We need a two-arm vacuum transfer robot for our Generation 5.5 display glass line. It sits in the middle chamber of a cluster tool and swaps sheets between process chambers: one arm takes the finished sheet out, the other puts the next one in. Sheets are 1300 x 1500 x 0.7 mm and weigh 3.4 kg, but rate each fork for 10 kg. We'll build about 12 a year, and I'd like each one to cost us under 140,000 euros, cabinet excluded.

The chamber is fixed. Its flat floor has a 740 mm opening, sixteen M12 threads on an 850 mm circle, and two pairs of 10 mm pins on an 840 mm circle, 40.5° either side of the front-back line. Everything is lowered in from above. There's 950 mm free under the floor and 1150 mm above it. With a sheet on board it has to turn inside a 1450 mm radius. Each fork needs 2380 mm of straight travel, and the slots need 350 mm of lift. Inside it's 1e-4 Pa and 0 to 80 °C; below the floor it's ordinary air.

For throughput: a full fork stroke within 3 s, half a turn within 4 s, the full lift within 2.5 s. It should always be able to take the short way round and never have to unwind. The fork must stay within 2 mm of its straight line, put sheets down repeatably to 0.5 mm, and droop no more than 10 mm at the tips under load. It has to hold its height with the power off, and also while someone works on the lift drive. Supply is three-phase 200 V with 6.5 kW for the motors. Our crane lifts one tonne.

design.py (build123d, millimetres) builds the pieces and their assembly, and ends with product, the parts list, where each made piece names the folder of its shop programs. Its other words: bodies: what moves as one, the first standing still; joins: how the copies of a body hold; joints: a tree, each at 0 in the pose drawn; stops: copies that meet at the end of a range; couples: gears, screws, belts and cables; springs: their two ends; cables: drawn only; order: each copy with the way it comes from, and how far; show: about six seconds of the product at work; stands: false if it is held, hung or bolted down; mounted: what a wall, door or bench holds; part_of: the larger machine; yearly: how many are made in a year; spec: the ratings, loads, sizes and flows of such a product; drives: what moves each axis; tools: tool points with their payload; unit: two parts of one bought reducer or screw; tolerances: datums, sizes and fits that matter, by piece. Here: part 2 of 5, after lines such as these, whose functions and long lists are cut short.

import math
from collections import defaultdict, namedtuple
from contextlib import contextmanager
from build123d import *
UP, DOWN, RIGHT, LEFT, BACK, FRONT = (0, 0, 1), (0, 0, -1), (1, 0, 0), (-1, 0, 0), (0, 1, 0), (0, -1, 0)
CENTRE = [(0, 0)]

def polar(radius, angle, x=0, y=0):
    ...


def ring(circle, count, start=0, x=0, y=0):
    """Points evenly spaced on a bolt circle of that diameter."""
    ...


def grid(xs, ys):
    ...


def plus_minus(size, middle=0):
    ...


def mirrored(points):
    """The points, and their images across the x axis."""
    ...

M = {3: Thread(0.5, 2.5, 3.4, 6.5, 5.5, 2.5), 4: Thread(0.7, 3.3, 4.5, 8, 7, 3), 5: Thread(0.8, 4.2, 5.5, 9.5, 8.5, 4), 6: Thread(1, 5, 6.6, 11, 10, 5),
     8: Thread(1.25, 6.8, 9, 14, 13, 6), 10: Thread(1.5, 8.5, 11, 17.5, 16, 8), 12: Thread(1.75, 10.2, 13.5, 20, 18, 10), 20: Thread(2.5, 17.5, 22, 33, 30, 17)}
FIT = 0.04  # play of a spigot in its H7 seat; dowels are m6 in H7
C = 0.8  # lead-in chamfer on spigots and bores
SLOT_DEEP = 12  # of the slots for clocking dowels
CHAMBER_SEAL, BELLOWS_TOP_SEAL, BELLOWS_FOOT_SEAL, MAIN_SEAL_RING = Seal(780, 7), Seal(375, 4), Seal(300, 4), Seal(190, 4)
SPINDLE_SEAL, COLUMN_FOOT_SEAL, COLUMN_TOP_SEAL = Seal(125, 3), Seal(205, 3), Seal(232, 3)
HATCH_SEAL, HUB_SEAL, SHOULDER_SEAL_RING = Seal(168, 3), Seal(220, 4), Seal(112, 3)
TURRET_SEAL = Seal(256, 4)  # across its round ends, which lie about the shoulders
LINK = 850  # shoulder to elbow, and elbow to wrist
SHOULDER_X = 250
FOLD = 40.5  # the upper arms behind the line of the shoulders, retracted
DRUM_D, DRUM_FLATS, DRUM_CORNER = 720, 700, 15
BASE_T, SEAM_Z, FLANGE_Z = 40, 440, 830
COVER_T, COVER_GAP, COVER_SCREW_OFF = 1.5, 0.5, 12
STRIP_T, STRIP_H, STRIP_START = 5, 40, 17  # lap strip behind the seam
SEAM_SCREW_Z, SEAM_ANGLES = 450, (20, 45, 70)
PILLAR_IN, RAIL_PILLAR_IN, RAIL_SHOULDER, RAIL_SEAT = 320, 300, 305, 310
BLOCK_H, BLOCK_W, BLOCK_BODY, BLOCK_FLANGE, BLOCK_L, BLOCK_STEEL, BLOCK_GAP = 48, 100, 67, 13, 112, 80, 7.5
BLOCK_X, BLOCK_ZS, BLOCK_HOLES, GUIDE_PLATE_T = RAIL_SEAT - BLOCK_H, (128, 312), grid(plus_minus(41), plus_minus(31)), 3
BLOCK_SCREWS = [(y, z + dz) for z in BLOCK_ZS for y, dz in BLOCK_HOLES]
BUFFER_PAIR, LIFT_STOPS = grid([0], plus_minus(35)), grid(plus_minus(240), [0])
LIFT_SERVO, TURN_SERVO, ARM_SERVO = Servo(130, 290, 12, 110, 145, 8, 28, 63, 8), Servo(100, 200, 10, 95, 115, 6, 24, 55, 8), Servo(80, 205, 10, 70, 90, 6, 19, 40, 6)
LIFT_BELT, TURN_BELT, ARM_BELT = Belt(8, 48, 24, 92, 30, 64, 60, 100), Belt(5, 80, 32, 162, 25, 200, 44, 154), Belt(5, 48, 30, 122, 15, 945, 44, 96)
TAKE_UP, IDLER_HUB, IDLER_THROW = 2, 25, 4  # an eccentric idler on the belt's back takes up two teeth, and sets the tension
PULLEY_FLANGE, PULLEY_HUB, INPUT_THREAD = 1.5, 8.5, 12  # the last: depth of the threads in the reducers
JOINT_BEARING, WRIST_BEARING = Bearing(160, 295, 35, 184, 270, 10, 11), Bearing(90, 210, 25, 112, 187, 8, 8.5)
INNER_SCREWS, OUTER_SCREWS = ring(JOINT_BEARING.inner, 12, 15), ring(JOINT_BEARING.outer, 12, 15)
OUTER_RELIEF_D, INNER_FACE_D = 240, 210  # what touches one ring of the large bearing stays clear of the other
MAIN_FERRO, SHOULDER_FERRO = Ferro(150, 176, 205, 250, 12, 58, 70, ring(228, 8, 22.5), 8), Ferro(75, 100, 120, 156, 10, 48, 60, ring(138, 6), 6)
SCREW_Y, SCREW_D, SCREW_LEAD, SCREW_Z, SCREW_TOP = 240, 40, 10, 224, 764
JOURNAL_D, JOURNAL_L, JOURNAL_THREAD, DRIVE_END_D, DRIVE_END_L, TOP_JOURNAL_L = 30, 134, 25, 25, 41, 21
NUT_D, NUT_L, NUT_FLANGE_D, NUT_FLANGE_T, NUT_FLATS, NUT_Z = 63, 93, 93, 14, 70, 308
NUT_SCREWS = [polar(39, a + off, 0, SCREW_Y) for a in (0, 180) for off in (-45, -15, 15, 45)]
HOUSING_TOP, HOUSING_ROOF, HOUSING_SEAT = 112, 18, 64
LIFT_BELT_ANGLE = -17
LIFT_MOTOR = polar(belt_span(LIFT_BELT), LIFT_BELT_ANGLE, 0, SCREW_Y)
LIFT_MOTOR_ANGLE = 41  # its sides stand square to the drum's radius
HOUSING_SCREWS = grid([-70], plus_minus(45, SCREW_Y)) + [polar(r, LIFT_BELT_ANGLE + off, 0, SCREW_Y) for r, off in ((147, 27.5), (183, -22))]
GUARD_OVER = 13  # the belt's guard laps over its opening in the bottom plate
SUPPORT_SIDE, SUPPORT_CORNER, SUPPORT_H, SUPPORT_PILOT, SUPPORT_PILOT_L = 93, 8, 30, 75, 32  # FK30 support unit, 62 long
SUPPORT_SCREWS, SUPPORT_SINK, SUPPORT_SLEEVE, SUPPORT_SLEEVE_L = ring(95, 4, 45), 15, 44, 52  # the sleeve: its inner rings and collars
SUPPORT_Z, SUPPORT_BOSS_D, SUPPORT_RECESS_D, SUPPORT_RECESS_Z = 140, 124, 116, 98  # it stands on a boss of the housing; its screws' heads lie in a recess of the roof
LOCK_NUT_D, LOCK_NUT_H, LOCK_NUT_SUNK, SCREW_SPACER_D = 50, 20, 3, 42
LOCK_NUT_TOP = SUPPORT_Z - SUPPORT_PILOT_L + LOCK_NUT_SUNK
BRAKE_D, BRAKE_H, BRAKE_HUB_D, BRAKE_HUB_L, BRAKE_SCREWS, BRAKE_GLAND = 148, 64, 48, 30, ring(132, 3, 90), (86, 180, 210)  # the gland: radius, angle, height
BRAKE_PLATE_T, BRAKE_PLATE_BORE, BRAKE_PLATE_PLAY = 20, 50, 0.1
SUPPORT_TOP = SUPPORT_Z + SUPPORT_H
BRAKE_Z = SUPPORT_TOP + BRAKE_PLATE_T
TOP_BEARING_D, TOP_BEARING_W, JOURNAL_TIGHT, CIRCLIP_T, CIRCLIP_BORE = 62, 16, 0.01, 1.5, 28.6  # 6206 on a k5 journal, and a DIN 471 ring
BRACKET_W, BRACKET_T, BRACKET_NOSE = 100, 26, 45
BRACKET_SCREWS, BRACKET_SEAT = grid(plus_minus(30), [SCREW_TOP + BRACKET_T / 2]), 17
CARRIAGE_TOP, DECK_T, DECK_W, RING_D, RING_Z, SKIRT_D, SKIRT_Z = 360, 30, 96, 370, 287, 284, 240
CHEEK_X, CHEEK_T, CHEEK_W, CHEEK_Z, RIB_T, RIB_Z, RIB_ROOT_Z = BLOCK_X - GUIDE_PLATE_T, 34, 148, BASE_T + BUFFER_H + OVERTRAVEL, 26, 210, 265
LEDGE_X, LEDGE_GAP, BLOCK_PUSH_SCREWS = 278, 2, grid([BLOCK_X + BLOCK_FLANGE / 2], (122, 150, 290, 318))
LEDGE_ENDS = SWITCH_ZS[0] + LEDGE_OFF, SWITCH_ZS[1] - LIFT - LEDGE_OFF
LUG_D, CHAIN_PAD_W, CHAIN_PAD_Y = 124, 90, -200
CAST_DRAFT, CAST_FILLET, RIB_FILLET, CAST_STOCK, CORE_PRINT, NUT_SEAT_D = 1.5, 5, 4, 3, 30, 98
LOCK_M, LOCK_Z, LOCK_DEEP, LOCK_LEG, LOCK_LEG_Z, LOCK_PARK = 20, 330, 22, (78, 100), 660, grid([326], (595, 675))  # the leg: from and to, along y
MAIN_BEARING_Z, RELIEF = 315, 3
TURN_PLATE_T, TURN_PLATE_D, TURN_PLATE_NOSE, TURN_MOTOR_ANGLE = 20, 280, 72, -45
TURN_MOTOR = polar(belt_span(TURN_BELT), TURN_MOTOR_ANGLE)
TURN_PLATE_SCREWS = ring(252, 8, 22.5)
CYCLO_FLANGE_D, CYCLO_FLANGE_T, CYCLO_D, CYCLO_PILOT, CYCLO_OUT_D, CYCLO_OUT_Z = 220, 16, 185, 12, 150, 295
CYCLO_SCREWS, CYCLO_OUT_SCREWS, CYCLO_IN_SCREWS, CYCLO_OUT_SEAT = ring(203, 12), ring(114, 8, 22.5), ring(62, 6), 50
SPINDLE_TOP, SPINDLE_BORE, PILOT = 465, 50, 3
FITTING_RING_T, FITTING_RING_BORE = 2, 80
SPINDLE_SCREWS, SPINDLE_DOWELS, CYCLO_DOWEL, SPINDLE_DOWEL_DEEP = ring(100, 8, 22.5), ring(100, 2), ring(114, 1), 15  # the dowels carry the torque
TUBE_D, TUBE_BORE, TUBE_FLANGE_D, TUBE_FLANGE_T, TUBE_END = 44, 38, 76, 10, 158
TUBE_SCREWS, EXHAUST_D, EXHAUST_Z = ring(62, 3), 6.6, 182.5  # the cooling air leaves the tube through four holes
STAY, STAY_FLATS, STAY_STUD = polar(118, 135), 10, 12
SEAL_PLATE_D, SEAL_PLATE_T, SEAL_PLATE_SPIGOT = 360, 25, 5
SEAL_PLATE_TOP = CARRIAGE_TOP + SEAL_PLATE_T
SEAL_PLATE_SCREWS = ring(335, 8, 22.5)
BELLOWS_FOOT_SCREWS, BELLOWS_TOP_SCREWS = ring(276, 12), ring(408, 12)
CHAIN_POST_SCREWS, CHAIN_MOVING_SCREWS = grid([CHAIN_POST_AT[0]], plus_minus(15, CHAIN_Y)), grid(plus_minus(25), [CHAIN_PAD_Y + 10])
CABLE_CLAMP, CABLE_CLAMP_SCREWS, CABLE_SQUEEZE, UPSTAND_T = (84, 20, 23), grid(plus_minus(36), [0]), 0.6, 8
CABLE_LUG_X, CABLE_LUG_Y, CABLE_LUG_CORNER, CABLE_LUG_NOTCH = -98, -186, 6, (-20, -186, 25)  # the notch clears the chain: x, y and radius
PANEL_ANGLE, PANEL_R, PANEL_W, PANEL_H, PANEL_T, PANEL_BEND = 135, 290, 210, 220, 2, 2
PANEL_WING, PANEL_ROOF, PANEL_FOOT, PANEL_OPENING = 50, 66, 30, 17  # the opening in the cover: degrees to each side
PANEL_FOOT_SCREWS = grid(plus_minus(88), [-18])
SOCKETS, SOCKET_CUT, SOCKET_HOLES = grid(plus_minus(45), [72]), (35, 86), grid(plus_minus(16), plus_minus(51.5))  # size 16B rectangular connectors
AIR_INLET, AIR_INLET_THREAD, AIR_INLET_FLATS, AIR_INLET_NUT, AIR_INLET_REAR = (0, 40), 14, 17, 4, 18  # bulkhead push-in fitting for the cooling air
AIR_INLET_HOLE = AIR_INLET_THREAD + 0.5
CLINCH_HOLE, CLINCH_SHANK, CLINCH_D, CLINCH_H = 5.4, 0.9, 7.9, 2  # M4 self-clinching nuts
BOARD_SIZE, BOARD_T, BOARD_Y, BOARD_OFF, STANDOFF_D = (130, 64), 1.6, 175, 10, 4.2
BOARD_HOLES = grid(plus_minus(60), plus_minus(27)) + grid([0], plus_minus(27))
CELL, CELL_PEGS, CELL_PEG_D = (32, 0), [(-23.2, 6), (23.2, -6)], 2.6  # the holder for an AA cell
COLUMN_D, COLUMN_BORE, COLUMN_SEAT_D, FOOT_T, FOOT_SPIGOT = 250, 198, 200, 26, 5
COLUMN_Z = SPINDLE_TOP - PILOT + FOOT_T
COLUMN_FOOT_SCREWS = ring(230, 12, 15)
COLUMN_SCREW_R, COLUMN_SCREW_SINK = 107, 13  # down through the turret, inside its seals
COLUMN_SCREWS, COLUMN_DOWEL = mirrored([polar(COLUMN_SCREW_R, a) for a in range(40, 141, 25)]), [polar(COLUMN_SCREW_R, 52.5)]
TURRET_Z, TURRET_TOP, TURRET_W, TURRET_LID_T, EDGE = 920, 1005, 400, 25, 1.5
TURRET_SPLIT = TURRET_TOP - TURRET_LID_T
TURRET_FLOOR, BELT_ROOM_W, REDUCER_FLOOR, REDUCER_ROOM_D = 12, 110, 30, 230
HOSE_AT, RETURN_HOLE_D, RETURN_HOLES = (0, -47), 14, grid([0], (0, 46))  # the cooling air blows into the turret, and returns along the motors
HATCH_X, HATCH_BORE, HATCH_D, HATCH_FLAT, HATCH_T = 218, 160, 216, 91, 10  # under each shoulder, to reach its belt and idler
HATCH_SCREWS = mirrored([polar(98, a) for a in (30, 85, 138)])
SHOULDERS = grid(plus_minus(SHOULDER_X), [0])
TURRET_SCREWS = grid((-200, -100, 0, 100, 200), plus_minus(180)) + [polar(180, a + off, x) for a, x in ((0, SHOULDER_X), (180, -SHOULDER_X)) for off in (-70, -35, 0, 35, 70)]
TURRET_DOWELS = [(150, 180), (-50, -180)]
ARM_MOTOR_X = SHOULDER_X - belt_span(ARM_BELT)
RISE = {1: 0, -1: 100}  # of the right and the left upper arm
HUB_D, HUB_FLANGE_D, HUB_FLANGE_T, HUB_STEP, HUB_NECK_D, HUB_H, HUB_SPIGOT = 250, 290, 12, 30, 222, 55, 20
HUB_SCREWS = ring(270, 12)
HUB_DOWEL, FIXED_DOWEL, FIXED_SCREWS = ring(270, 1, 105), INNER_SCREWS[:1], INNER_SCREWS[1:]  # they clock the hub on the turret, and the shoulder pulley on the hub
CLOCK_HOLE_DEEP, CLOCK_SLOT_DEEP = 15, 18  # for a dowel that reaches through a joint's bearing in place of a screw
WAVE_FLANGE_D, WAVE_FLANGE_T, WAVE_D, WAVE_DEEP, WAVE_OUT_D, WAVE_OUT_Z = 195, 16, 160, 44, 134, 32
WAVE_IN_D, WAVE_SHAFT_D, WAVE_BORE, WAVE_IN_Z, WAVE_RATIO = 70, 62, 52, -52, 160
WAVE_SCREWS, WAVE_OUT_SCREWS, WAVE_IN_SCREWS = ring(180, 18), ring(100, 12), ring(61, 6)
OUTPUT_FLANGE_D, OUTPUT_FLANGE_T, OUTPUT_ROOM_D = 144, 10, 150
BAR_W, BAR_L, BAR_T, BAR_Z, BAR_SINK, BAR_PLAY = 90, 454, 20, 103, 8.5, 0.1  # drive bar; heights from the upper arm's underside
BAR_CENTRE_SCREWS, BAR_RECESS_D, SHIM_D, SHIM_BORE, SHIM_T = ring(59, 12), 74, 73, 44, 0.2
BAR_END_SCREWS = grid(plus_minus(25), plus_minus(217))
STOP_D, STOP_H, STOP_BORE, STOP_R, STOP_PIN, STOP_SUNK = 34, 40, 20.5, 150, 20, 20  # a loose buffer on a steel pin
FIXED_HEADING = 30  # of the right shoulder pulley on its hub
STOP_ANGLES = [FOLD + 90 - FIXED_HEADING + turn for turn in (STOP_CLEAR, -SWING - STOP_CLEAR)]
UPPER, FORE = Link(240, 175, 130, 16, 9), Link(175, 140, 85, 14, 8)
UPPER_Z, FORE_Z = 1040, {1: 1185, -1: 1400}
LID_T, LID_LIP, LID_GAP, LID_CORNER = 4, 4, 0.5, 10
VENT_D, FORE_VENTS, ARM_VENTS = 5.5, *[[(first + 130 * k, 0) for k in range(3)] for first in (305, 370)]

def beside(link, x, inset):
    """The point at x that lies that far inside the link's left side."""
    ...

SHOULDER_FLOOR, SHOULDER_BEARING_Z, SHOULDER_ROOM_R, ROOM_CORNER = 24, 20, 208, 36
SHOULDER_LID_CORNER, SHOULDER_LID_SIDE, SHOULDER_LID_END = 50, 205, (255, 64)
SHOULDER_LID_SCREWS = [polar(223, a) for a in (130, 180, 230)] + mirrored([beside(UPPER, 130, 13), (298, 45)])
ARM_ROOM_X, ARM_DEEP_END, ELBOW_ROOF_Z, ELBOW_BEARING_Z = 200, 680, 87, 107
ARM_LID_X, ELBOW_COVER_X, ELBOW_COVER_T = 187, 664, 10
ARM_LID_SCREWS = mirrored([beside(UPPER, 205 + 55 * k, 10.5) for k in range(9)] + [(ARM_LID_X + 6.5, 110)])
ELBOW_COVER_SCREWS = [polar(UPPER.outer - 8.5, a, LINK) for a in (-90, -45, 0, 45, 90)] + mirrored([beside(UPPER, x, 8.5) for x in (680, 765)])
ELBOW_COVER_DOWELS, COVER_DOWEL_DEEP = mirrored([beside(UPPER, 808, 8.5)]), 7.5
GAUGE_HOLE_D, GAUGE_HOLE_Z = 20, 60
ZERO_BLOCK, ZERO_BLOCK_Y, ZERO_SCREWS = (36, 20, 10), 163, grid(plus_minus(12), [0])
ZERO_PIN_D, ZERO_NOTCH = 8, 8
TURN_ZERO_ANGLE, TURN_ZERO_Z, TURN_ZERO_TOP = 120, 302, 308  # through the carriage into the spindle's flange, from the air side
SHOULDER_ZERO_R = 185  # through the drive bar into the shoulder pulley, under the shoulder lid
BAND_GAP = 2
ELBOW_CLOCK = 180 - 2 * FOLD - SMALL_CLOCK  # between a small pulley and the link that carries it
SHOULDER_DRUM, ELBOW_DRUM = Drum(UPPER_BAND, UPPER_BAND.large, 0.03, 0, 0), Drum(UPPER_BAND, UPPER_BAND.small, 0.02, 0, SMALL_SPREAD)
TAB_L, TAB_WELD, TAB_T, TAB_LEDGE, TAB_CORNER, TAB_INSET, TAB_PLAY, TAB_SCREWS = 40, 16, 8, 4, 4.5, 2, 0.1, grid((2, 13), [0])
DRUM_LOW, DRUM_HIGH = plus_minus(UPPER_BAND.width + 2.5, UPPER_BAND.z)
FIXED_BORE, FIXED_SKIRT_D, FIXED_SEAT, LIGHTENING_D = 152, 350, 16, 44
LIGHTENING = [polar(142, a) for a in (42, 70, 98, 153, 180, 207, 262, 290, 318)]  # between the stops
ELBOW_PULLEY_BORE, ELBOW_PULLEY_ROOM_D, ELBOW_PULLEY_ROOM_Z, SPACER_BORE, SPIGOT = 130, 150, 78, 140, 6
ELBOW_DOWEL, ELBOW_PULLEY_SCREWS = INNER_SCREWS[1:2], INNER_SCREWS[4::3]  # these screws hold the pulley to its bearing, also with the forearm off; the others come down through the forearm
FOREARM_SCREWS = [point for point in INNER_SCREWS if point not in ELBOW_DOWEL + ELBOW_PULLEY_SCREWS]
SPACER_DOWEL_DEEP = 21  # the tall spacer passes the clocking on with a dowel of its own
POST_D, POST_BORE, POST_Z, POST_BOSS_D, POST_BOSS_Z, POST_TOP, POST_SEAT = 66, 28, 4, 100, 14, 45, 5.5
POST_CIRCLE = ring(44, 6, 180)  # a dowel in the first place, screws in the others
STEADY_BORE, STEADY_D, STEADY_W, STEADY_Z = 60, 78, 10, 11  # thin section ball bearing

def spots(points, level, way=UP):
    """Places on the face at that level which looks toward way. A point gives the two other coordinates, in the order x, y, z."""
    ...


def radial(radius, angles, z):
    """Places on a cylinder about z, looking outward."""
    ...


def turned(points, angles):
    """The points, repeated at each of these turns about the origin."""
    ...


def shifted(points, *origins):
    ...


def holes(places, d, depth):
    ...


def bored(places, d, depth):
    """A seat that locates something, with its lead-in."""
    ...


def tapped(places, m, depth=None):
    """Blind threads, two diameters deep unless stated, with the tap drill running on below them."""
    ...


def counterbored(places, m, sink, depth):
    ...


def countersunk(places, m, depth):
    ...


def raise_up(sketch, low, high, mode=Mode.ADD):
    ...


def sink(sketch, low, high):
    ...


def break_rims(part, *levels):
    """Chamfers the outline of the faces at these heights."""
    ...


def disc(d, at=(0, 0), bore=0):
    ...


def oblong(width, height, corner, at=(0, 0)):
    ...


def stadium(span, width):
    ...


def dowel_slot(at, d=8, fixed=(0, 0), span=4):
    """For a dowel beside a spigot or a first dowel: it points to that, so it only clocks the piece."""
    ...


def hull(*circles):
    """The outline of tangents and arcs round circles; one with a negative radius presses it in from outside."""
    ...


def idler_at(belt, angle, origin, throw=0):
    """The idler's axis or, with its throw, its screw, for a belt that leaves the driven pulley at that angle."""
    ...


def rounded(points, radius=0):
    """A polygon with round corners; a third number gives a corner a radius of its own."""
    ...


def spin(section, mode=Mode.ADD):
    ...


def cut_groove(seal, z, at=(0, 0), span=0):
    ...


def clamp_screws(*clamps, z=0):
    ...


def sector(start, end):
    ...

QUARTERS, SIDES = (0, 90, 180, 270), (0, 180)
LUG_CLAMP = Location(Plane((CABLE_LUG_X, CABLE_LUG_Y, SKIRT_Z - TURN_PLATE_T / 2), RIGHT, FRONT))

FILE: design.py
def make_seam_strip():
    outside = DRUM_D - 2 * COVER_T
    with BuildPart() as part:
        raise_up(disc(outside, bore=outside - 2 * STRIP_T), *plus_minus(STRIP_H / 2, SEAM_Z))
        raise_up(sector(STRIP_START, 90 - STRIP_START), BASE_T, FLANGE_Z, Mode.INTERSECT)
        holes(radial(DRUM_D / 2, SEAM_ANGLES, SEAM_SCREW_Z), 5, 2 * STRIP_T)
    return part.part


def make_connector_panel():
    """The face lies on z = 0 with y up; wings and roof fold outward to line the recess, the foot folds inward."""
    t, r, w = PANEL_T, PANEL_BEND, PANEL_W / 2
    wings = [(-w, PANEL_WING), (-w, 0, r + t), (w, 0, r + t), (w, PANEL_WING), (w - t, PANEL_WING), (w - t, t, r), (t - w, t, r), (t - w, PANEL_WING)]
    back = [(0, -PANEL_FOOT), (t, -PANEL_FOOT), (t, 0, r), (PANEL_H, 0, r + t), (PANEL_H, PANEL_ROOF), (PANEL_H - t, PANEL_ROOF), (PANEL_H - t, t, r), (0, t, r + t)]
    with BuildPart() as part:
        extrude(Plane.YZ * rounded(back), w - r - 2 * t, both=True)
        with BuildSketch(Plane.XZ):  # the roof's edge follows the drum
            with Locations((0, -PANEL_R)):
                Circle(PANEL_R + PANEL_ROOF)
        extrude(amount=PANEL_H, both=True, mode=Mode.INTERSECT)
        extrude(Plane.XZ.offset(-r - 2 * t) * rounded(wings), PANEL_H - 2 * r - 4 * t, dir=BACK)
        for at in SOCKETS:
            sink(oblong(*SOCKET_CUT, 0, at), 0, t)
        holes(spots(shifted(SOCKET_HOLES, *SOCKETS), t), CLINCH_HOLE, t)
        holes(spots([AIR_INLET], t), AIR_INLET_HOLE, t)
        holes(spots(shifted(BOARD_HOLES, (0, BOARD_Y)), t), STANDOFF_D, t)  # for self-clinching standoffs
        holes(spots(PANEL_FOOT_SCREWS, t, BACK), M[5].clear, t)
    return part.part


def make_junction_board():
    with BuildPart() as part:
        raise_up(oblong(*BOARD_SIZE, 0), 0, BOARD_T)
        holes(spots(BOARD_HOLES, BOARD_T), 3.2, BOARD_T)
        holes(spots(shifted(CELL_PEGS, CELL), BOARD_T), CELL_PEG_D, BOARD_T)
    return part.part


# ================================================================ lift and carriage
def housing_outline():
    return hull((*HOUSING_SCREWS[0], 16), (*LIFT_MOTOR, 84), (0, SCREW_Y, 78), (*HOUSING_SCREWS[1], 16))


LIFT_IDLER = LIFT_BELT, LIFT_BELT_ANGLE, (0, SCREW_Y)
HOUSING_ROOM = [(0, SCREW_Y, 69), (*idler_at(*LIFT_IDLER), LIFT_BELT.idler / 2 + IDLER_THROW + 2), (*LIFT_MOTOR, 40)]
GUARD_SCREWS = [polar(r + GUARD_OVER / 2, a, x, y) for (x, y, r), angles in zip(HOUSING_ROOM, ((70, 140, 210), (260,), (310, 50))) for a in angles]


def housing_room(grow=0):
    return hull(*[(x, y, r + grow) for x, y, r in HOUSING_ROOM])


def make_belt_guard():
    """It lies face down."""
    with BuildPart() as part:
        raise_up(housing_room(GUARD_OVER), 0, LID_T)
        countersunk(spots(GUARD_SCREWS, 0, DOWN), 4, LID_T)
    return part.part


LIFT_MOTOR_SCREWS = ring(LIFT_SERVO.circle, 4, LIFT_MOTOR_ANGLE + 45, *LIFT_MOTOR)
LIFT_HUB_Z = LIFT_BELT.z + LIFT_BELT.width / 2 + 1 + PULLEY_FLANGE + PULLEY_HUB / 2


def make_lift_housing():
    """Bridges the lift belt, and carries the ball screw's support, the motor and the idler."""
    with BuildPart() as part:
        raise_up(housing_outline(), BASE_T, HOUSING_TOP)
        raise_up(disc(SUPPORT_BOSS_D, (0, SCREW_Y)), HOUSING_TOP, SUPPORT_Z)
        sink(housing_room(), BASE_T, HOUSING_TOP - HOUSING_ROOF)
        sink(disc(SUPPORT_RECESS_D, (0, SCREW_Y)), BASE_T, SUPPORT_RECESS_Z)
        bored(spots([(0, SCREW_Y)], SUPPORT_Z), SUPPORT_PILOT, SUPPORT_Z - SUPPORT_RECESS_Z)
        bored(spots([LIFT_MOTOR], HOUSING_TOP), LIFT_SERVO.pilot, HOUSING_ROOF + 1)
        holes(spots(shifted(SUPPORT_SCREWS, (0, SCREW_Y)), SUPPORT_Z), M[10].clear, SUPPORT_Z - SUPPORT_RECESS_Z)
        holes(spots([idler_at(*LIFT_IDLER, IDLER_THROW)], HOUSING_TOP), 8, HOUSING_ROOF)
        tapped(spots(LIFT_MOTOR_SCREWS, HOUSING_TOP), 8)
        counterbored(spots(HOUSING_SCREWS, HOUSING_TOP), 10, HOUSING_TOP - HOUSING_SEAT, HOUSING_TOP - BASE_T)
        holes([Pos(0, SCREW_Y) * p for p in radial(100, [LIFT_BELT_ANGLE + 180], LIFT_HUB_Z)], 9, 40)  # for the key to the pulley's set screw
    return part.part


def support_outline(play=0):
    return oblong(SUPPORT_SIDE + play, SUPPORT_SIDE + play, SUPPORT_CORNER)


def make_brake_plate():
    """Fits over the screw's support and carries the brake; the support's screws come up into it."""
    with BuildPart() as part:
        raise_up(disc(BRAKE_D, bore=BRAKE_PLATE_BORE), SUPPORT_TOP - PILOT, BRAKE_Z)
        sink(support_outline(BRAKE_PLATE_PLAY), SUPPORT_TOP - PILOT, SUPPORT_TOP)
        holes(spots(SUPPORT_SCREWS, BRAKE_Z), 10, BRAKE_PLATE_T)
        holes(spots(BRAKE_SCREWS, BRAKE_Z), 6, BRAKE_PLATE_T + PILOT)
    return part.part


def screw_spacer_section():
    low, top, bore = LOCK_NUT_TOP + SUPPORT_SLEEVE_L, SCREW_Z - BRAKE_HUB_L, (JOURNAL_D + FIT / 2) / 2
    return [(bore, low, C), (SCREW_SPACER_D / 2, low, C), (SCREW_SPACER_D / 2, top, C), (bore, top, C)]


def make_screw_spacer():
    """The lock nut clamps the support's inner rings through it and the brake's hub against the screw's shoulder."""
    with BuildPart() as part:
        spin(screw_spacer_section())
    return part.part


def bracket_outline():
    w = BRACKET_W / 2
    return rounded([(-w, PILLAR_IN), (-w, SCREW_Y - BRACKET_NOSE, 25), (w, SCREW_Y - BRACKET_NOSE, 25), (w, PILLAR_IN)])


def make_screw_bracket():
    with BuildPart() as part:
        raise_up(bracket_outline(), SCREW_TOP, SCREW_TOP + BRACKET_T)
        bored(spots([(0, SCREW_Y)], SCREW_TOP, DOWN), TOP_BEARING_D + FIT / 2, BRACKET_T)  # the bearing floats, so that the screw can grow
        tapped(spots(BRACKET_SCREWS, PILLAR_IN, BACK), 8)
    return part.part


def fillet_hollows(part, radius):
    """Rounds every sharp inside corner of a casting."""
    normals = defaultdict(list)
    for face in part.faces():
        for edge in face.edges():
            normals[edge].append(face.normal_at(edge @ 0.5))
    kinks = {edge: pair[0] - pair[-1] for edge, pair in normals.items()}
    fillet([edge for edge, kink in kinks.items() if kink.length > 0.2 and part.part.is_inside(edge @ 0.5 + kink * 0.2)], radius)


def carriage_casting():
    """Ring, deck, cheeks and ribs, which narrow downward from the parting at the top face. The cheeks run on into the prints of two cores, which shape their ledges."""
    slope, deck, top, cheek = math.tan(math.radians(CAST_DRAFT)), CARRIAGE_TOP - DECK_T, CARRIAGE_TOP + CAST_STOCK, CHEEK_X - CHEEK_T
    inner, outer, root, lean = cheek - 6, LEDGE_X + CORE_PRINT, deck + 8, (deck - RIB_Z) * slope

    def drafted(outline, low):
        """From the top face down to low; outline gives the section for each inset."""
        loft([Pos(0, 0, z) * outline((CARRIAGE_TOP - z) * slope) for z in (top, low)], ruled=True)

    def across(z, half):
        return half - (CARRIAGE_TOP - z) * slope, z

    with BuildPart() as part:
        revolve(Plane.XZ * rounded([(0, top), across(top, RING_D / 2), (*across(RING_Z, RING_D / 2), 6), (*across(RING_Z - 16, SKIRT_D / 2 + 3), 12),
                                    across(SKIRT_Z - CAST_STOCK, SKIRT_D / 2 + 3), (0, SKIRT_Z - CAST_STOCK)]), Axis.Z)
        drafted(lambda i: hull((0, SCREW_Y / 2, LUG_D / 2 - i), (0, SCREW_Y, LUG_D / 2 - i)), NUT_Z - CAST_STOCK)
        drafted(lambda i: oblong(CHAIN_PAD_W - 2 * i, -CHAIN_PAD_Y - 2 * i, 10 - i, (0, CHAIN_PAD_Y / 2)), deck)
        drafted(lambda i: oblong(2 * (cheek + 12 - i), DECK_W - 2 * i, 6), deck)
        for side in (1, -1):
            drafted(lambda i: oblong(outer - inner - 2 * i, CHEEK_W - 2 * i, 14 - i, (side * (outer + inner) / 2, 0)), CHEEK_Z - CAST_STOCK)
        fillet_hollows(part, CAST_FILLET)
        for side in (1, -1):
            with BuildPart():
                extrude(Plane.YZ * rounded([(-RIB_T / 2, root), (lean - RIB_T / 2, RIB_Z), (RIB_T / 2 - lean, RIB_Z), (RIB_T / 2, root)]), side * CHEEK_X, dir=RIGHT)
                web = [(SKIRT_D / 2 - 10, root), (SKIRT_D / 2 - 10, RIB_ROOT_Z), (cheek + 4, RIB_Z), (cheek + 4, root)]
                extrude(Plane.XZ * rounded([(side * x, z) for x, z in web]), RIB_T, both=True, mode=Mode.INTERSECT)
        fillet_hollows(part, RIB_FILLET)
    return part.part


def block_room():
    """Seen along x: a cheek's face for its two rail blocks, between the ledge for the set screws and the shoulder."""
    low, high, near, far = CHEEK_Z - 15, CARRIAGE_TOP + 15, -BLOCK_W / 2 - LEDGE_GAP, CHEEK_W / 2 + 15
    start, end = LEDGE_ENDS
    return rounded([(near, low), (far, low), (far, start), (BLOCK_W / 2, start, 0), (BLOCK_W / 2, end, 0), (far, end), (far, high), (near, high)], 12)


BLOCK_PUSHERS = BLOCK_PUSH_SCREWS + [(-x, z) for x, z in BLOCK_PUSH_SCREWS]
TURN_ZERO_HOLE = radial(RING_D / 2, [TURN_ZERO_ANGLE], TURN_ZERO_Z)


def make_carriage():
    """The casting is solution treated and aged to T6 before it is machined."""
    bearing = JOINT_BEARING
    with BuildPart() as part:
        add(carriage_casting())
        raise_up(oblong(2 * LEDGE_X, DRUM_D, 0), CHEEK_Z, CARRIAGE_TOP, Mode.INTERSECT)  # the top, the ledges, the cheeks' ends
        for out in (RIGHT, LEFT):
            extrude(Plane.YZ.offset(out[0] * CHEEK_X) * block_room(), LEDGE_X - CHEEK_X, dir=out, mode=Mode.SUBTRACT)
        sink(disc(SKIRT_D + 6), SKIRT_Z - CAST_STOCK, SKIRT_Z)
        bored(spots(CENTRE, CARRIAGE_TOP), bearing.d, CARRIAGE_TOP - MAIN_BEARING_Z)
        holes(spots(CENTRE, MAIN_BEARING_Z), OUTER_RELIEF_D, RELIEF)
        bored(spots(CENTRE, SKIRT_Z, DOWN), CYCLO_FLANGE_D, MAIN_BEARING_Z - SKIRT_Z)
        holes(spots([(0, SCREW_Y)], CARRIAGE_TOP), NUT_D + 1, CARRIAGE_TOP - NUT_Z)  # the nut finds its own place
        holes(spots([(0, SCREW_Y)], NUT_Z), NUT_SEAT_D, CAST_STOCK)
        tapped(spots(OUTER_SCREWS, MAIN_BEARING_Z), bearing.m)
        tapped(spots(SEAL_PLATE_SCREWS, CARRIAGE_TOP), 8, 17)
        tapped(spots(CHAIN_MOVING_SCREWS, CARRIAGE_TOP), 5)
        tapped(spots(TURN_PLATE_SCREWS, SKIRT_Z, DOWN), 8)
        tapped(spots(NUT_SCREWS, NUT_Z, DOWN), 8, 19)
        tapped(spots(BLOCK_SCREWS, CHEEK_X, RIGHT) + spots(BLOCK_SCREWS, -CHEEK_X, LEFT), 8)
        holes(spots(BLOCK_PUSHERS, -CHEEK_W / 2, FRONT), 8, (CHEEK_W - BLOCK_W) / 2)
        holes(spots([(x, LOCK_Z) for x, _ in LIFT_STOPS], CHEEK_W / 2, BACK), LOCK_M + 1, LOCK_DEEP)
        holes(TURN_ZERO_HOLE, ZERO_PIN_D, (RING_D - INNER_FACE_D) / 2)
    return part.part


def make_guide_plate():
    """One between each rail block and the carriage, ground to the gap that is measured there, so that the blocks don't strain each other."""
    with BuildPart() as part:
        raise_up(oblong(BLOCK_W - 1, BLOCK_STEEL, 4), 0, GUIDE_PLATE_T)
        holes(spots(BLOCK_HOLES, GUIDE_PLATE_T), M[8].clear, GUIDE_PLATE_T)
    return part.part


def turn_plate_outline():
    lug = [(x, CABLE_LUG_Y + CABLE_LUG_CORNER, CABLE_LUG_CORNER) for x in plus_minus(CABLE_CLAMP[0] / 2 - 2, CABLE_LUG_X)]
    return hull((0, 0, TURN_PLATE_D / 2), *lug, (*CABLE_LUG_NOTCH[:2], -CABLE_LUG_NOTCH[2]), (*TURN_MOTOR, TURN_PLATE_NOSE))


TURN_MOTOR_SCREWS = ring(TURN_SERVO.circle, 4, TURN_MOTOR_ANGLE + 45, *TURN_MOTOR)
TURN_PLATE_Z = SKIRT_Z - TURN_PLATE_T
TURN_IDLER = TURN_BELT, TURN_MOTOR_ANGLE, (0, 0)


def make_rotation_plate():
    with BuildPart() as part:
        raise_up(turn_plate_outline(), TURN_PLATE_Z, SKIRT_Z)
        bored(spots(CENTRE, SKIRT_Z), CYCLO_D, TURN_PLATE_T)
        bored(spots([TURN_MOTOR], SKIRT_Z), TURN_SERVO.pilot, TURN_PLATE_T)
        holes(spots(CYCLO_SCREWS + [idler_at(*TURN_IDLER, IDLER_THROW)], SKIRT_Z), 8, TURN_PLATE_T)
        holes(spots(TURN_MOTOR_SCREWS + [STAY], SKIRT_Z), 6, TURN_PLATE_T)
        counterbored(spots(TURN_PLATE_SCREWS, TURN_PLATE_Z, DOWN), 8, 8.5, TURN_PLATE_T)
        tapped(clamp_screws(LUG_CLAMP), 5, 14)
    return part.part


SPINDLE_FACE = CYCLO_OUT_Z + FITTING_RING_T


def make_fitting_ring():
    """Ground to measure, so that the reducer's own bearing and the main bearing don't strain each other."""
    with BuildPart() as part:
        raise_up(disc(CYCLO_OUT_D - 1, bore=FITTING_RING_BORE), CYCLO_OUT_Z, SPINDLE_FACE)
        holes(spots(CYCLO_OUT_SCREWS + CYCLO_DOWEL, SPINDLE_FACE), M[10].clear, FITTING_RING_T)
    return part.part


def spindle_section():
    low, seat, shaft = CYCLO_OUT_Z - PILOT, (JOINT_BEARING.bore - FIT) / 2, (MAIN_FERRO.shaft - FIT) / 2
    step, recess = MAIN_BEARING_Z + JOINT_BEARING.width, CYCLO_OUT_Z + TUBE_FLANGE_T
    return [(SPINDLE_BORE / 2, recess), (TUBE_FLANGE_D / 2, recess), (TUBE_FLANGE_D / 2, SPINDLE_FACE, C), (CYCLO_OUT_D / 2, SPINDLE_FACE), (CYCLO_OUT_D / 2, low, C),
            (INNER_FACE_D / 2, low, C), (INNER_FACE_D / 2, MAIN_BEARING_Z, C), (seat, MAIN_BEARING_Z), (seat, step, C), (shaft, step), (shaft, SPINDLE_TOP, C), (SPINDLE_BORE / 2, SPINDLE_TOP, 2)]


def turn_zero_notch():
    return dowel_slot(polar((INNER_FACE_D - ZERO_NOTCH) / 2, TURN_ZERO_ANGLE), ZERO_PIN_D, span=ZERO_NOTCH + 2)


def make_spindle():
    with BuildPart() as part:
        spin(spindle_section())
        holes(spots(INNER_SCREWS, MAIN_BEARING_Z), 10, MAIN_BEARING_Z - CYCLO_OUT_Z + PILOT)
        tapped(spots(CYCLO_OUT_SCREWS, SPINDLE_FACE, DOWN), 10)
        tapped(spots(TUBE_SCREWS, CYCLO_OUT_Z + TUBE_FLANGE_T, DOWN), 4)
        tapped(spots(SPINDLE_SCREWS, SPINDLE_TOP), 10)
        holes(spots(SPINDLE_DOWELS, SPINDLE_TOP), 10, SPINDLE_DOWEL_DEEP)
        sink(dowel_slot(*CYCLO_DOWEL, 10), SPINDLE_FACE, SPINDLE_FACE + SPINDLE_DOWEL_DEEP)
        sink(turn_zero_notch(), CYCLO_OUT_Z - PILOT, TURN_ZERO_TOP)
        cut_groove(SPINDLE_SEAL, SPINDLE_TOP)
    return part.part


def cable_tube_section():
    top, tube, flange = CYCLO_OUT_Z + TUBE_FLANGE_T, (TUBE_D - FIT) / 2, (TUBE_FLANGE_D - FIT) / 2
    return [(TUBE_BORE / 2, TUBE_END, C), (tube, TUBE_END, C), (tube, CYCLO_OUT_Z + 0.5), (flange, CYCLO_OUT_Z + 0.5, C), (flange, top, C), (TUBE_BORE / 2, top, 2)]


def make_cable_tube():
    """Keeps the cables off the reducer's input shaft, and turns the slip ring."""
    with BuildPart() as part:
        spin(cable_tube_section())
        holes(spots(TUBE_SCREWS, CYCLO_OUT_Z + TUBE_FLANGE_T), M[4].clear, TUBE_FLANGE_T)
        holes(radial(TUBE_D / 2, QUARTERS, EXHAUST_Z), EXHAUST_D, TUBE_D / 4)
    return part.part

def make_seal_plate():
    spigot = CARRIAGE_TOP - SEAL_PLATE_SPIGOT
    with BuildPart() as part:
        spin([(MAIN_FERRO.pilot / 2, spigot), ((JOINT_BEARING.d - FIT) / 2, spigot, C), ((JOINT_BEARING.d - FIT) / 2, CARRIAGE_TOP), (SEAL_PLATE_D / 2, CARRIAGE_TOP),
              (SEAL_PLATE_D / 2, SEAL_PLATE_TOP, C), (MAIN_FERRO.pilot / 2, SEAL_PLATE_TOP, C)])
        counterbored(spots(SEAL_PLATE_SCREWS, SEAL_PLATE_TOP), 8, 9, SEAL_PLATE_T)
        tapped(spots(MAIN_FERRO.screws + BELLOWS_FOOT_SCREWS, SEAL_PLATE_TOP), 8)
        cut_groove(MAIN_SEAL_RING, SEAL_PLATE_TOP)
        cut_groove(BELLOWS_FOOT_SEAL, SEAL_PLATE_TOP)
    return part.part


# ================================================================ column and turret: air inside, vacuum outside
def column_foot_section():
    low, top, spigot = SPINDLE_TOP - PILOT, COLUMN_Z + FOOT_SPIGOT, (COLUMN_SEAT_D - FIT) / 2
    return [(SPINDLE_BORE / 2, SPINDLE_TOP, C), (MAIN_FERRO.shaft / 2, SPINDLE_TOP), (MAIN_FERRO.shaft / 2, low, C), (COLUMN_D / 2, low, C), (COLUMN_D / 2, COLUMN_Z, C),
            (spigot, COLUMN_Z), (spigot, top, C), (SPINDLE_BORE / 2, top, 3)]


def make_column_foot():
    with BuildPart() as part:
        spin(column_foot_section())
        counterbored(spots(COLUMN_FOOT_SCREWS, SPINDLE_TOP - PILOT, DOWN), 8, 9, FOOT_T)
        holes(spots(SPINDLE_SCREWS, COLUMN_Z + FOOT_SPIGOT), M[10].clear, FOOT_T + FOOT_SPIGOT)
        holes(spots(SPINDLE_DOWELS, COLUMN_Z + FOOT_SPIGOT), 10, FOOT_T + FOOT_SPIGOT)  # the spindle's are reamed through these
        cut_groove(COLUMN_FOOT_SEAL, COLUMN_Z)
    return part.part


COLUMN_TOP = TURRET_Z + PILOT


def column_section():
    outside, seat = (COLUMN_D - FIT) / 2, COLUMN_Z + 2 * FOOT_SPIGOT
    return [(COLUMN_SEAT_D / 2, COLUMN_Z, C), (outside, COLUMN_Z, C), (outside, COLUMN_TOP, C), (COLUMN_BORE / 2, COLUMN_TOP, C),
            (COLUMN_BORE / 2, seat + 1), (COLUMN_SEAT_D / 2, seat)]


def make_column():
    with BuildPart() as part:
        spin(column_section())
        tapped(spots(COLUMN_FOOT_SCREWS, COLUMN_Z, DOWN), 8)
        tapped(spots(COLUMN_SCREWS, COLUMN_TOP), 8, 18)
        holes(spots(COLUMN_DOWEL, COLUMN_TOP), 8, 10)
        cut_groove(COLUMN_TOP_SEAL, COLUMN_TOP)
    return part.part


def turret_outline():
    return stadium(2 * SHOULDER_X, TURRET_W)


def belt_room():
    return oblong(2 * HATCH_X, BELT_ROOM_W, 12)


def reducer_room():
    with BuildSketch() as room:
        add(belt_room())
        with Locations(*SHOULDERS):
            Circle(REDUCER_ROOM_D / 2)
    return room.sketch


def column_register():
    return disc(COLUMN_D, bore=COLUMN_BORE - 2)


ARM_MOTORS = grid(plus_minus(ARM_MOTOR_X), [0])
ARM_MOTOR_SCREWS = shifted(ring(ARM_SERVO.circle, 4, 45), *ARM_MOTORS)
ARM_IDLERS = {side: (ARM_BELT, 90 + 90 * side, (side * SHOULDER_X, 0)) for side in (1, -1)}
HATCHES = grid(plus_minus(HATCH_X), [0])


def make_turret():
    with BuildPart() as part:
        raise_up(turret_outline(), TURRET_Z, TURRET_SPLIT)
        break_rims(part, TURRET_Z)
        sink(reducer_room(), TURRET_Z + REDUCER_FLOOR, TURRET_SPLIT)
        sink(belt_room(), TURRET_Z + TURRET_FLOOR, TURRET_SPLIT)
        bored(spots(HATCHES, TURRET_Z, DOWN), HATCH_BORE, REDUCER_FLOOR)
        tapped(spots(turned(shifted(HATCH_SCREWS, (HATCH_X, 0)), SIDES), TURRET_Z, DOWN), 6)
        sink(column_register(), TURRET_Z, TURRET_Z + PILOT)
        bored(spots(ARM_MOTORS, TURRET_Z, DOWN), ARM_SERVO.pilot, TURRET_FLOOR)
        holes(spots(ARM_MOTOR_SCREWS, TURRET_Z, DOWN), 6, TURRET_FLOOR)
        counterbored(spots(COLUMN_SCREWS, TURRET_SPLIT), 8, COLUMN_SCREW_SINK, TURRET_SPLIT - COLUMN_TOP)
        holes(spots([HOSE_AT], TURRET_Z, DOWN), 6, TURRET_FLOOR)
        holes(spots(RETURN_HOLES, TURRET_Z, DOWN), RETURN_HOLE_D, TURRET_FLOOR)
        sink(dowel_slot(*COLUMN_DOWEL), TURRET_Z, TURRET_Z + PILOT + SLOT_DEEP)
        tapped(spots(TURRET_SCREWS, TURRET_SPLIT), 8, 17)
        holes(spots(TURRET_DOWELS, TURRET_SPLIT), 8, 10)
        cut_groove(TURRET_SEAL, TURRET_SPLIT, span=2 * SHOULDER_X)
    return part.part


def hatch_outline():
    """Its flat clears the column."""
    with BuildSketch() as outline:
        Circle(HATCH_D / 2)
        with Locations((-HATCH_FLAT, 0)):
            Rectangle(HATCH_D, HATCH_D, align=(Align.MAX, Align.CENTER), mode=Mode.SUBTRACT)
    return outline.sketch


def make_turret_hatch():
    with BuildPart() as part:
        raise_up(hatch_outline(), -HATCH_T, 0)
        countersunk(spots(HATCH_SCREWS, -HATCH_T, DOWN), 6, HATCH_T)
        cut_groove(HATCH_SEAL, 0)
    return part.part


def hub_dowel_slot(shoulder):
    return dowel_slot(*shifted(HUB_DOWEL, shoulder), fixed=shoulder)


def make_turret_lid():
    with BuildPart() as part:
        raise_up(turret_outline(), TURRET_SPLIT, TURRET_TOP)
        break_rims(part, TURRET_TOP)
        bored(spots(SHOULDERS, TURRET_TOP), WAVE_D, TURRET_LID_T)
        counterbored(spots(TURRET_SCREWS, TURRET_TOP), 8, 9, TURRET_LID_T)
        holes(spots(TURRET_DOWELS, TURRET_TOP), 8, TURRET_LID_T)
        tapped(spots(shifted(WAVE_SCREWS, *SHOULDERS), TURRET_TOP), 6)
        tapped(spots(shifted(HUB_SCREWS, *SHOULDERS), TURRET_TOP), 8)
        tapped(spots([idler_at(*idler, IDLER_THROW) for idler in ARM_IDLERS.values()], TURRET_SPLIT, DOWN), 8, 17)
        for at in SHOULDERS:
            cut_groove(HUB_SEAL, TURRET_TOP, at)
            sink(hub_dowel_slot(at), TURRET_TOP - SLOT_DEEP, TURRET_TOP)
    return part.part


# ================================================================ shoulders
def hub_section(rise):
    seat, spigot = HUB_H + rise, (JOINT_BEARING.bore - FIT) / 2
    top, roof, pilot = seat + HUB_SPIGOT, HUB_STEP - 6 + rise, (WAVE_FLANGE_D + FIT) / 2
    return [(pilot, 0, C), (HUB_FLANGE_D / 2, 0, C), (HUB_FLANGE_D / 2, HUB_FLANGE_T, C), (HUB_D / 2, HUB_FLANGE_T), (HUB_D / 2, HUB_STEP + rise, C), (HUB_NECK_D / 2, HUB_STEP + rise),
            (HUB_NECK_D / 2, seat, C), (spigot, seat), (spigot, top, C), (SHOULDER_FERRO.pilot / 2, top, C), (SHOULDER_FERRO.pilot / 2, seat), (OUTPUT_ROOM_D / 2, seat),
            (OUTPUT_ROOM_D / 2, roof + 6), (WAVE_D / 2 + 2, roof + 6), (WAVE_D / 2 + 2, roof), (pilot, roof)]


def heading(side, angle):
    """An angle of the right arm, or its mirror image on the left one."""
    return angle if side > 0 else 180 - angle


def hub(side):
    rise, clock = RISE[side], [heading(side, FIXED_HEADING)]
    with BuildPart() as part:
        spin(hub_section(rise))
        holes(spots(HUB_SCREWS, HUB_FLANGE_T), M[8].clear, HUB_FLANGE_T)
        holes(spots(HUB_DOWEL, HUB_FLANGE_T), 8, HUB_FLANGE_T)
        tapped(spots(turned(FIXED_SCREWS, clock), HUB_H + rise), 10, 18)
        holes(spots(turned(FIXED_DOWEL, clock), HUB_H + rise), 10, CLOCK_HOLE_DEEP)
        tapped(spots(SHOULDER_FERRO.screws, HUB_H + HUB_SPIGOT + rise), 6)
        cut_groove(SHOULDER_SEAL_RING, HUB_H + HUB_SPIGOT + rise)
    return part.part


def make_short_hub():
    return hub(1)


def make_tall_hub():
    return hub(-1)


def shaft_top(rise):
    return UPPER_Z - TURRET_TOP + BAR_Z + PILOT - SHIM_T + rise


def output_shaft_section(rise):
    low, face, shaft, pilot = WAVE_OUT_Z - PILOT, WAVE_OUT_Z + OUTPUT_FLANGE_T, (SHOULDER_FERRO.shaft - FIT) / 2, (WAVE_OUT_D + FIT) / 2
    return [(0, WAVE_OUT_Z + 3), (WAVE_SHAFT_D / 2 + 2, WAVE_OUT_Z + 3), (WAVE_SHAFT_D / 2 + 2, WAVE_OUT_Z), (pilot, WAVE_OUT_Z), (pilot, low, C), (OUTPUT_FLANGE_D / 2, low, C),
            (OUTPUT_FLANGE_D / 2, face, C), (shaft + 2, face), (shaft, face + 2), (shaft, shaft_top(rise), C), (0, shaft_top(rise))]


def output_shaft(rise):
    with BuildPart() as part:
        spin(output_shaft_section(rise))
        holes(spots(WAVE_OUT_SCREWS, WAVE_OUT_Z + OUTPUT_FLANGE_T), M[8].clear, OUTPUT_FLANGE_T)
        tapped(spots(BAR_CENTRE_SCREWS, shaft_top(rise)), 8, 19)
    return part.part


def make_short_output_shaft():
    return output_shaft(RISE[1])


def make_long_output_shaft():
    return output_shaft(RISE[-1])


def bar_outline(play=0):
    return oblong(BAR_W + play, BAR_L + 20 * play, 9)


BAR_ZERO_HOLES, SHOULDER_ZERO_SLOTS = grid([0], plus_minus(SHOULDER_ZERO_R)), mirrored([polar(SHOULDER_ZERO_R, 90 - FOLD + FIXED_HEADING)])  # one of each for each hand


def make_drive_bar():
    """Its ends lie in notches of the upper arm: it passes the torque, and leaves the tilting moment to the bearing."""
    with BuildPart() as part:
        raise_up(bar_outline(), BAR_Z, BAR_Z + BAR_T)
        bored(spots(CENTRE, BAR_Z, DOWN), SHOULDER_FERRO.shaft, PILOT)
        holes(spots(CENTRE, BAR_Z + BAR_T), BAR_RECESS_D, BAR_SINK)
        holes(spots(BAR_CENTRE_SCREWS, BAR_Z + BAR_T), M[8].clear, BAR_T)
        counterbored(spots(BAR_END_SCREWS, BAR_Z + BAR_T), 8, BAR_SINK, BAR_T)
        holes(spots(BAR_ZERO_HOLES, BAR_Z + BAR_T), ZERO_PIN_D, BAR_T)
    return part.part


def drum_radius(drum):
    """The ratio of 2 to 1 holds in the middle of the band."""
    return (drum.d - drum.band.thick) / 2


def tab_places(drum):
    """Of the upper band's tab and the lower band's: x points out of the drum, and the band comes from -y."""
    return [Location((0, 0, drum.band.z + way * (BAND_GAP + drum.band.width) / 2), (0, 0, drum.clock + way * drum.spread)) * Rot(180 * ((way > 0) != (drum.d == drum.band.large)), 0, 0)
            for way in (1, -1)]


def tab_floor(drum):
    return drum_radius(drum) - TAB_T


def tab_outline(drum, play=0):
    """On the floor of its seat."""
    return Plane.YZ.offset(tab_floor(drum)) * oblong(TAB_L + 2 * play, drum.band.width - 2 * (TAB_INSET - play), TAB_CORNER + play)


def tab_seats(drum, through=False):
    for place in tab_places(drum):
        extrude(place * tab_outline(drum, TAB_PLAY), TAB_T + 1, mode=Mode.SUBTRACT)
        (holes if through else tapped)([place * screw for screw in spots(TAB_SCREWS, tab_floor(drum), RIGHT)], 4, 9)


def make_band_tab(drum):
    ledge, levels = tab_floor(drum) + TAB_LEDGE, plus_minus(drum.band.width / 2)
    with BuildPart() as part:
        extrude(tab_outline(drum), TAB_T + 1)
        raise_up(disc(2 * drum_radius(drum)), *levels, Mode.INTERSECT)
        sink(oblong(2 * TAB_T, TAB_L, 0, (ledge + TAB_T, TAB_WELD)), *levels)
        countersunk(spots(TAB_SCREWS, ledge, RIGHT), 4, TAB_LEDGE)
    return part.part


FIXED_Z = SHOULDER_BEARING_Z + JOINT_BEARING.width
STOP_HOLES = mirrored([polar(STOP_R, a) for a in STOP_ANGLES])  # a pair for each hand


def make_shoulder_pulley():
    """Stands still on the hub; its rim hangs down round the bearing."""
    rim, spigot = drum_radius(SHOULDER_DRUM), (JOINT_BEARING.bore - FIT) / 2
    with BuildPart() as part:
        spin([(FIXED_BORE / 2, FIXED_Z - PILOT), (spigot, FIXED_Z - PILOT, C), (spigot, FIXED_Z), (INNER_FACE_D / 2, FIXED_Z), (INNER_FACE_D / 2, FIXED_Z + 2),
              (FIXED_SKIRT_D / 2, FIXED_Z + 2), (FIXED_SKIRT_D / 2, DRUM_LOW), (rim, DRUM_LOW), (rim, DRUM_HIGH), (FIXED_BORE / 2, DRUM_HIGH)])
        counterbored(spots(FIXED_SCREWS, DRUM_HIGH), 10, DRUM_HIGH - FIXED_Z - FIXED_SEAT, DRUM_HIGH - FIXED_Z)
        sink(dowel_slot(*FIXED_DOWEL, 10), FIXED_Z, FIXED_Z + CLOCK_SLOT_DEEP)
        for slot in SHOULDER_ZERO_SLOTS:
            sink(dowel_slot(slot, ZERO_PIN_D), DRUM_HIGH - SLOT_DEEP, DRUM_HIGH)
        holes(spots(LIGHTENING, DRUM_HIGH), LIGHTENING_D, DRUM_HIGH - FIXED_Z)
        holes(spots(STOP_HOLES, DRUM_HIGH), STOP_PIN, STOP_SUNK + 0.5)
        tab_seats(SHOULDER_DRUM)
    return part.part


def stop_section():
    return [(STOP_BORE / 2, 0), (STOP_D / 2, 0), (STOP_D / 2, STOP_H, C), (STOP_BORE / 2, STOP_H)]


def make_shoulder_buffer():
    # The shoulder lid keeps it on its pin
    with BuildPart() as part:
        spin(stop_section())
    return part.part


# ================================================================ upper arms
def link_outline(link):
    return hull((0, 0, link.inner), (LINK, 0, link.outer))


def link_room(link, start, end, inset, corner):
    """An outline that follows the link's sides from start to end, or round the outer joint if there is no end."""
    x, y = beside(link, start + corner, inset + corner)
    far = beside(link, (end or 0) - corner, inset + corner)
    return hull((x, y, corner), (x, -y, corner), *([(far[0], -far[1], corner), (*far, corner)] if end else [(LINK, 0, link.outer - inset)]))


def shoulder_outline(radius, corner):
    (x0, y0), (x1, y1) = beside(UPPER, SHOULDER_LID_SIDE, LID_LIP + SHOULDER_LID_CORNER), SHOULDER_LID_END
    return hull((0, 0, radius), (x0, -y0, corner), (x1, -y1, corner), (x1, y1, corner), (x0, y0, corner))


def shoulder_room():
    return shoulder_outline(SHOULDER_ROOM_R, ROOM_CORNER)


def shoulder_lid_outline(grow=0):
    return shoulder_outline(UPPER.inner - LID_LIP + grow, SHOULDER_LID_CORNER + grow)


def arm_room(end=None):
    return link_room(UPPER, ARM_ROOM_X, end, UPPER.wall, ROOM_CORNER)


def arm_lid_outline(grow=0):
    return link_room(UPPER, ARM_LID_X - grow, ELBOW_COVER_X - 1 + grow, LID_LIP - grow, LID_CORNER + grow)


ZERO_BLOCKS = mirrored([(LINK, ZERO_BLOCK_Y)])


def make_upper_arm():
    top, bearing = UPPER.depth, JOINT_BEARING
    with BuildPart() as part:
        raise_up(link_outline(UPPER), 0, top)
        break_rims(part, top)
        sink(shoulder_room(), SHOULDER_FLOOR, top)  # the shoulder opens upward, the rest downward
        sink(shoulder_lid_outline(LID_GAP), top - LID_T, top)
        sink(bar_outline(BAR_PLAY), BAR_Z, top)
        sink(arm_room(), 0, ELBOW_ROOF_Z)
        sink(arm_room(ARM_DEEP_END), 0, top - UPPER.skin)
        sink(arm_lid_outline(LID_GAP), 0, LID_T)
        for x, seat, mouth in ((0, SHOULDER_BEARING_Z, SHOULDER_FLOOR), (LINK, ELBOW_BEARING_Z, top)):
            bored(spots([(x, 0)], mouth), bearing.d, mouth - seat)
            sink(disc(OUTER_RELIEF_D, (x, 0)), 0, top)
            holes(spots(shifted(OUTER_SCREWS, (x, 0)), seat), bearing.m, SHOULDER_BEARING_Z)
        tapped(spots(BAR_END_SCREWS, BAR_Z), 8)
        tapped(spots(SHOULDER_LID_SCREWS, top - LID_T) + spots(ARM_LID_SCREWS, LID_T, DOWN) + spots(shifted(ZERO_SCREWS, *ZERO_BLOCKS), top), 4)
        tapped(spots(ELBOW_COVER_SCREWS, 0, DOWN), 6)
        holes(spots(ELBOW_COVER_DOWELS, 0, DOWN), 6, 10)
        holes(spots(ARM_VENTS, top), VENT_D, UPPER.skin)
        holes(spots([(0, GAUGE_HOLE_Z)], LINK + UPPER.outer, RIGHT), GAUGE_HOLE_D, 2 * UPPER.wall)
    return part.part


def lid(outline, screws, vents=()):
    with BuildPart() as part:
        raise_up(outline, 0, LID_T)
        countersunk(spots(screws, LID_T), 4, LID_T)
        if vents:
            holes(spots(vents, LID_T), VENT_D, LID_T)
    return part.part


def make_shoulder_lid():
    return lid(shoulder_lid_outline(), SHOULDER_LID_SCREWS)


def make_upper_arm_lid():
    return lid(arm_lid_outline(), ARM_LID_SCREWS)


def elbow_cover_outline():
    return link_room(UPPER, ELBOW_COVER_X, None, 0, 3)


def elbow_cover_slot():
    return dowel_slot(ELBOW_COVER_DOWELS[1], 6, ELBOW_COVER_DOWELS[0])


def make_elbow_cover():
    """Closes the upper arm under the elbow, and carries the post. Its dowel holes are blind, so that no pin can drop into the chamber."""
    circle = shifted(POST_CIRCLE, (LINK, 0))
    with BuildPart() as part:
        raise_up(elbow_cover_outline(), -ELBOW_COVER_T, 0)
        raise_up(disc(POST_BOSS_D, (LINK, 0)), 0, POST_BOSS_Z)
        bored(spots([(LINK, 0)], POST_BOSS_Z), POST_D, POST_BOSS_Z - POST_Z)
        counterbored(spots(circle[1:], -ELBOW_COVER_T, DOWN), 8, ELBOW_COVER_T + POST_Z - POST_SEAT, ELBOW_COVER_T + POST_Z)
        holes(spots(circle[:1], POST_Z), 8, POST_Z + COVER_DOWEL_DEEP)
        countersunk(spots(ELBOW_COVER_SCREWS, -ELBOW_COVER_T, DOWN), 6, ELBOW_COVER_T)
        holes(spots(ELBOW_COVER_DOWELS[:1], 0), 6, COVER_DOWEL_DEEP)
        sink(elbow_cover_slot(), -COVER_DOWEL_DEEP, 0)
    return part.part


def zero_block_slot():
    return dowel_slot(*CENTRE, ZERO_PIN_D, (0, -ZERO_BLOCK_Y))


def make_zero_block():
    """Takes the gauge pin that comes down through the forearm."""
    with BuildPart() as part:
        raise_up(oblong(*ZERO_BLOCK[:2], 2), 0, ZERO_BLOCK[2])
        countersunk(spots(ZERO_SCREWS, ZERO_BLOCK[2]), 4, ZERO_BLOCK[2])
        sink(zero_block_slot(), 0, ZERO_BLOCK[2])
    return part.part


# ================================================================ elbows
def elbow_pulley_section():
    rim, spigot, top = drum_radius(ELBOW_DRUM), (JOINT_BEARING.bore - FIT) / 2, ELBOW_BEARING_Z + SPIGOT
    return [(ELBOW_PULLEY_ROOM_D / 2, DRUM_LOW, C), (rim, DRUM_LOW, C), (rim, ELBOW_ROOF_Z), (INNER_FACE_D / 2, ELBOW_ROOF_Z, C), (INNER_FACE_D / 2, ELBOW_BEARING_Z, C),
            (spigot, ELBOW_BEARING_Z), (spigot, top, C), (ELBOW_PULLEY_BORE / 2, top, C), (ELBOW_PULLEY_BORE / 2, ELBOW_PULLEY_ROOM_Z, C),
            (ELBOW_PULLEY_ROOM_D / 2, ELBOW_PULLEY_ROOM_Z)]


def make_elbow_pulley():
    with BuildPart() as part:
        spin(elbow_pulley_section())
        tapped(spots(ELBOW_PULLEY_SCREWS + FOREARM_SCREWS, ELBOW_BEARING_Z), 10)
        holes(spots(ELBOW_DOWEL, ELBOW_BEARING_Z), 10, CLOCK_HOLE_DEEP)
        tab_seats(ELBOW_DRUM)
    return part.part


def fore_rise(side):
    """From the underside of the upper arm to that of the forearm."""
    return FORE_Z[side] - UPPER_Z - RISE[side]


SPACER_Z = ELBOW_BEARING_Z + JOINT_BEARING.width


def spacer_section(side):
    top, spigot, outside = fore_rise(side) + PILOT, (JOINT_BEARING.bore - FIT) / 2, (INNER_FACE_D - FIT) / 2
    return [(SPACER_BORE / 2, SPACER_Z - SPIGOT, C), (spigot, SPACER_Z - SPIGOT, C), (spigot, SPACER_Z), (outside, SPACER_Z, C), (outside, top, C), (SPACER_BORE / 2, top, C)]


def spacer(side):
    top = fore_rise(side) + PILOT
    with BuildPart() as part:
        spin(spacer_section(side))
        holes(spots(FOREARM_SCREWS + ELBOW_DOWEL * (side > 0), top), M[10].clear, top - SPACER_Z)
        if side < 0:
            sink(dowel_slot(*ELBOW_DOWEL, 10), SPACER_Z, SPACER_Z + CLOCK_SLOT_DEEP)
            holes(spots(ELBOW_DOWEL, top), 10, SPACER_DOWEL_DEEP)
    return part.part


def make_short_spacer():
    return spacer(1)


def make_tall_spacer():
    return spacer(-1)


def post_section(side):
    shoulder, top, journal = fore_rise(side) + STEADY_Z, fore_rise(side) + POST_TOP, (STEADY_BORE - FIT / 2) / 2
    return [(POST_BORE / 2, POST_Z, C), ((POST_D - FIT) / 2, POST_Z, C), ((POST_D - FIT) / 2, shoulder, C), (journal, shoulder), (journal, top, C), (POST_BORE / 2, top, C)]


def post(side):
    """Fast to the upper arm; reaches through the elbow to hold the small pulley of the wrist's bands."""
    head, top = turned(POST_CIRCLE, [side * ELBOW_CLOCK]), fore_rise(side) + POST_TOP
    with BuildPart() as part:
        spin(post_section(side))
        tapped(spots(POST_CIRCLE[1:], POST_Z, DOWN) + spots(head[1:], top), 8, 17)
        holes(spots(POST_CIRCLE[:1], POST_Z, DOWN) + spots(head[:1], top), 8, 10)
    return part.part


def make_short_post():
    return post(1)


def make_tall_post():
    return post(-1)
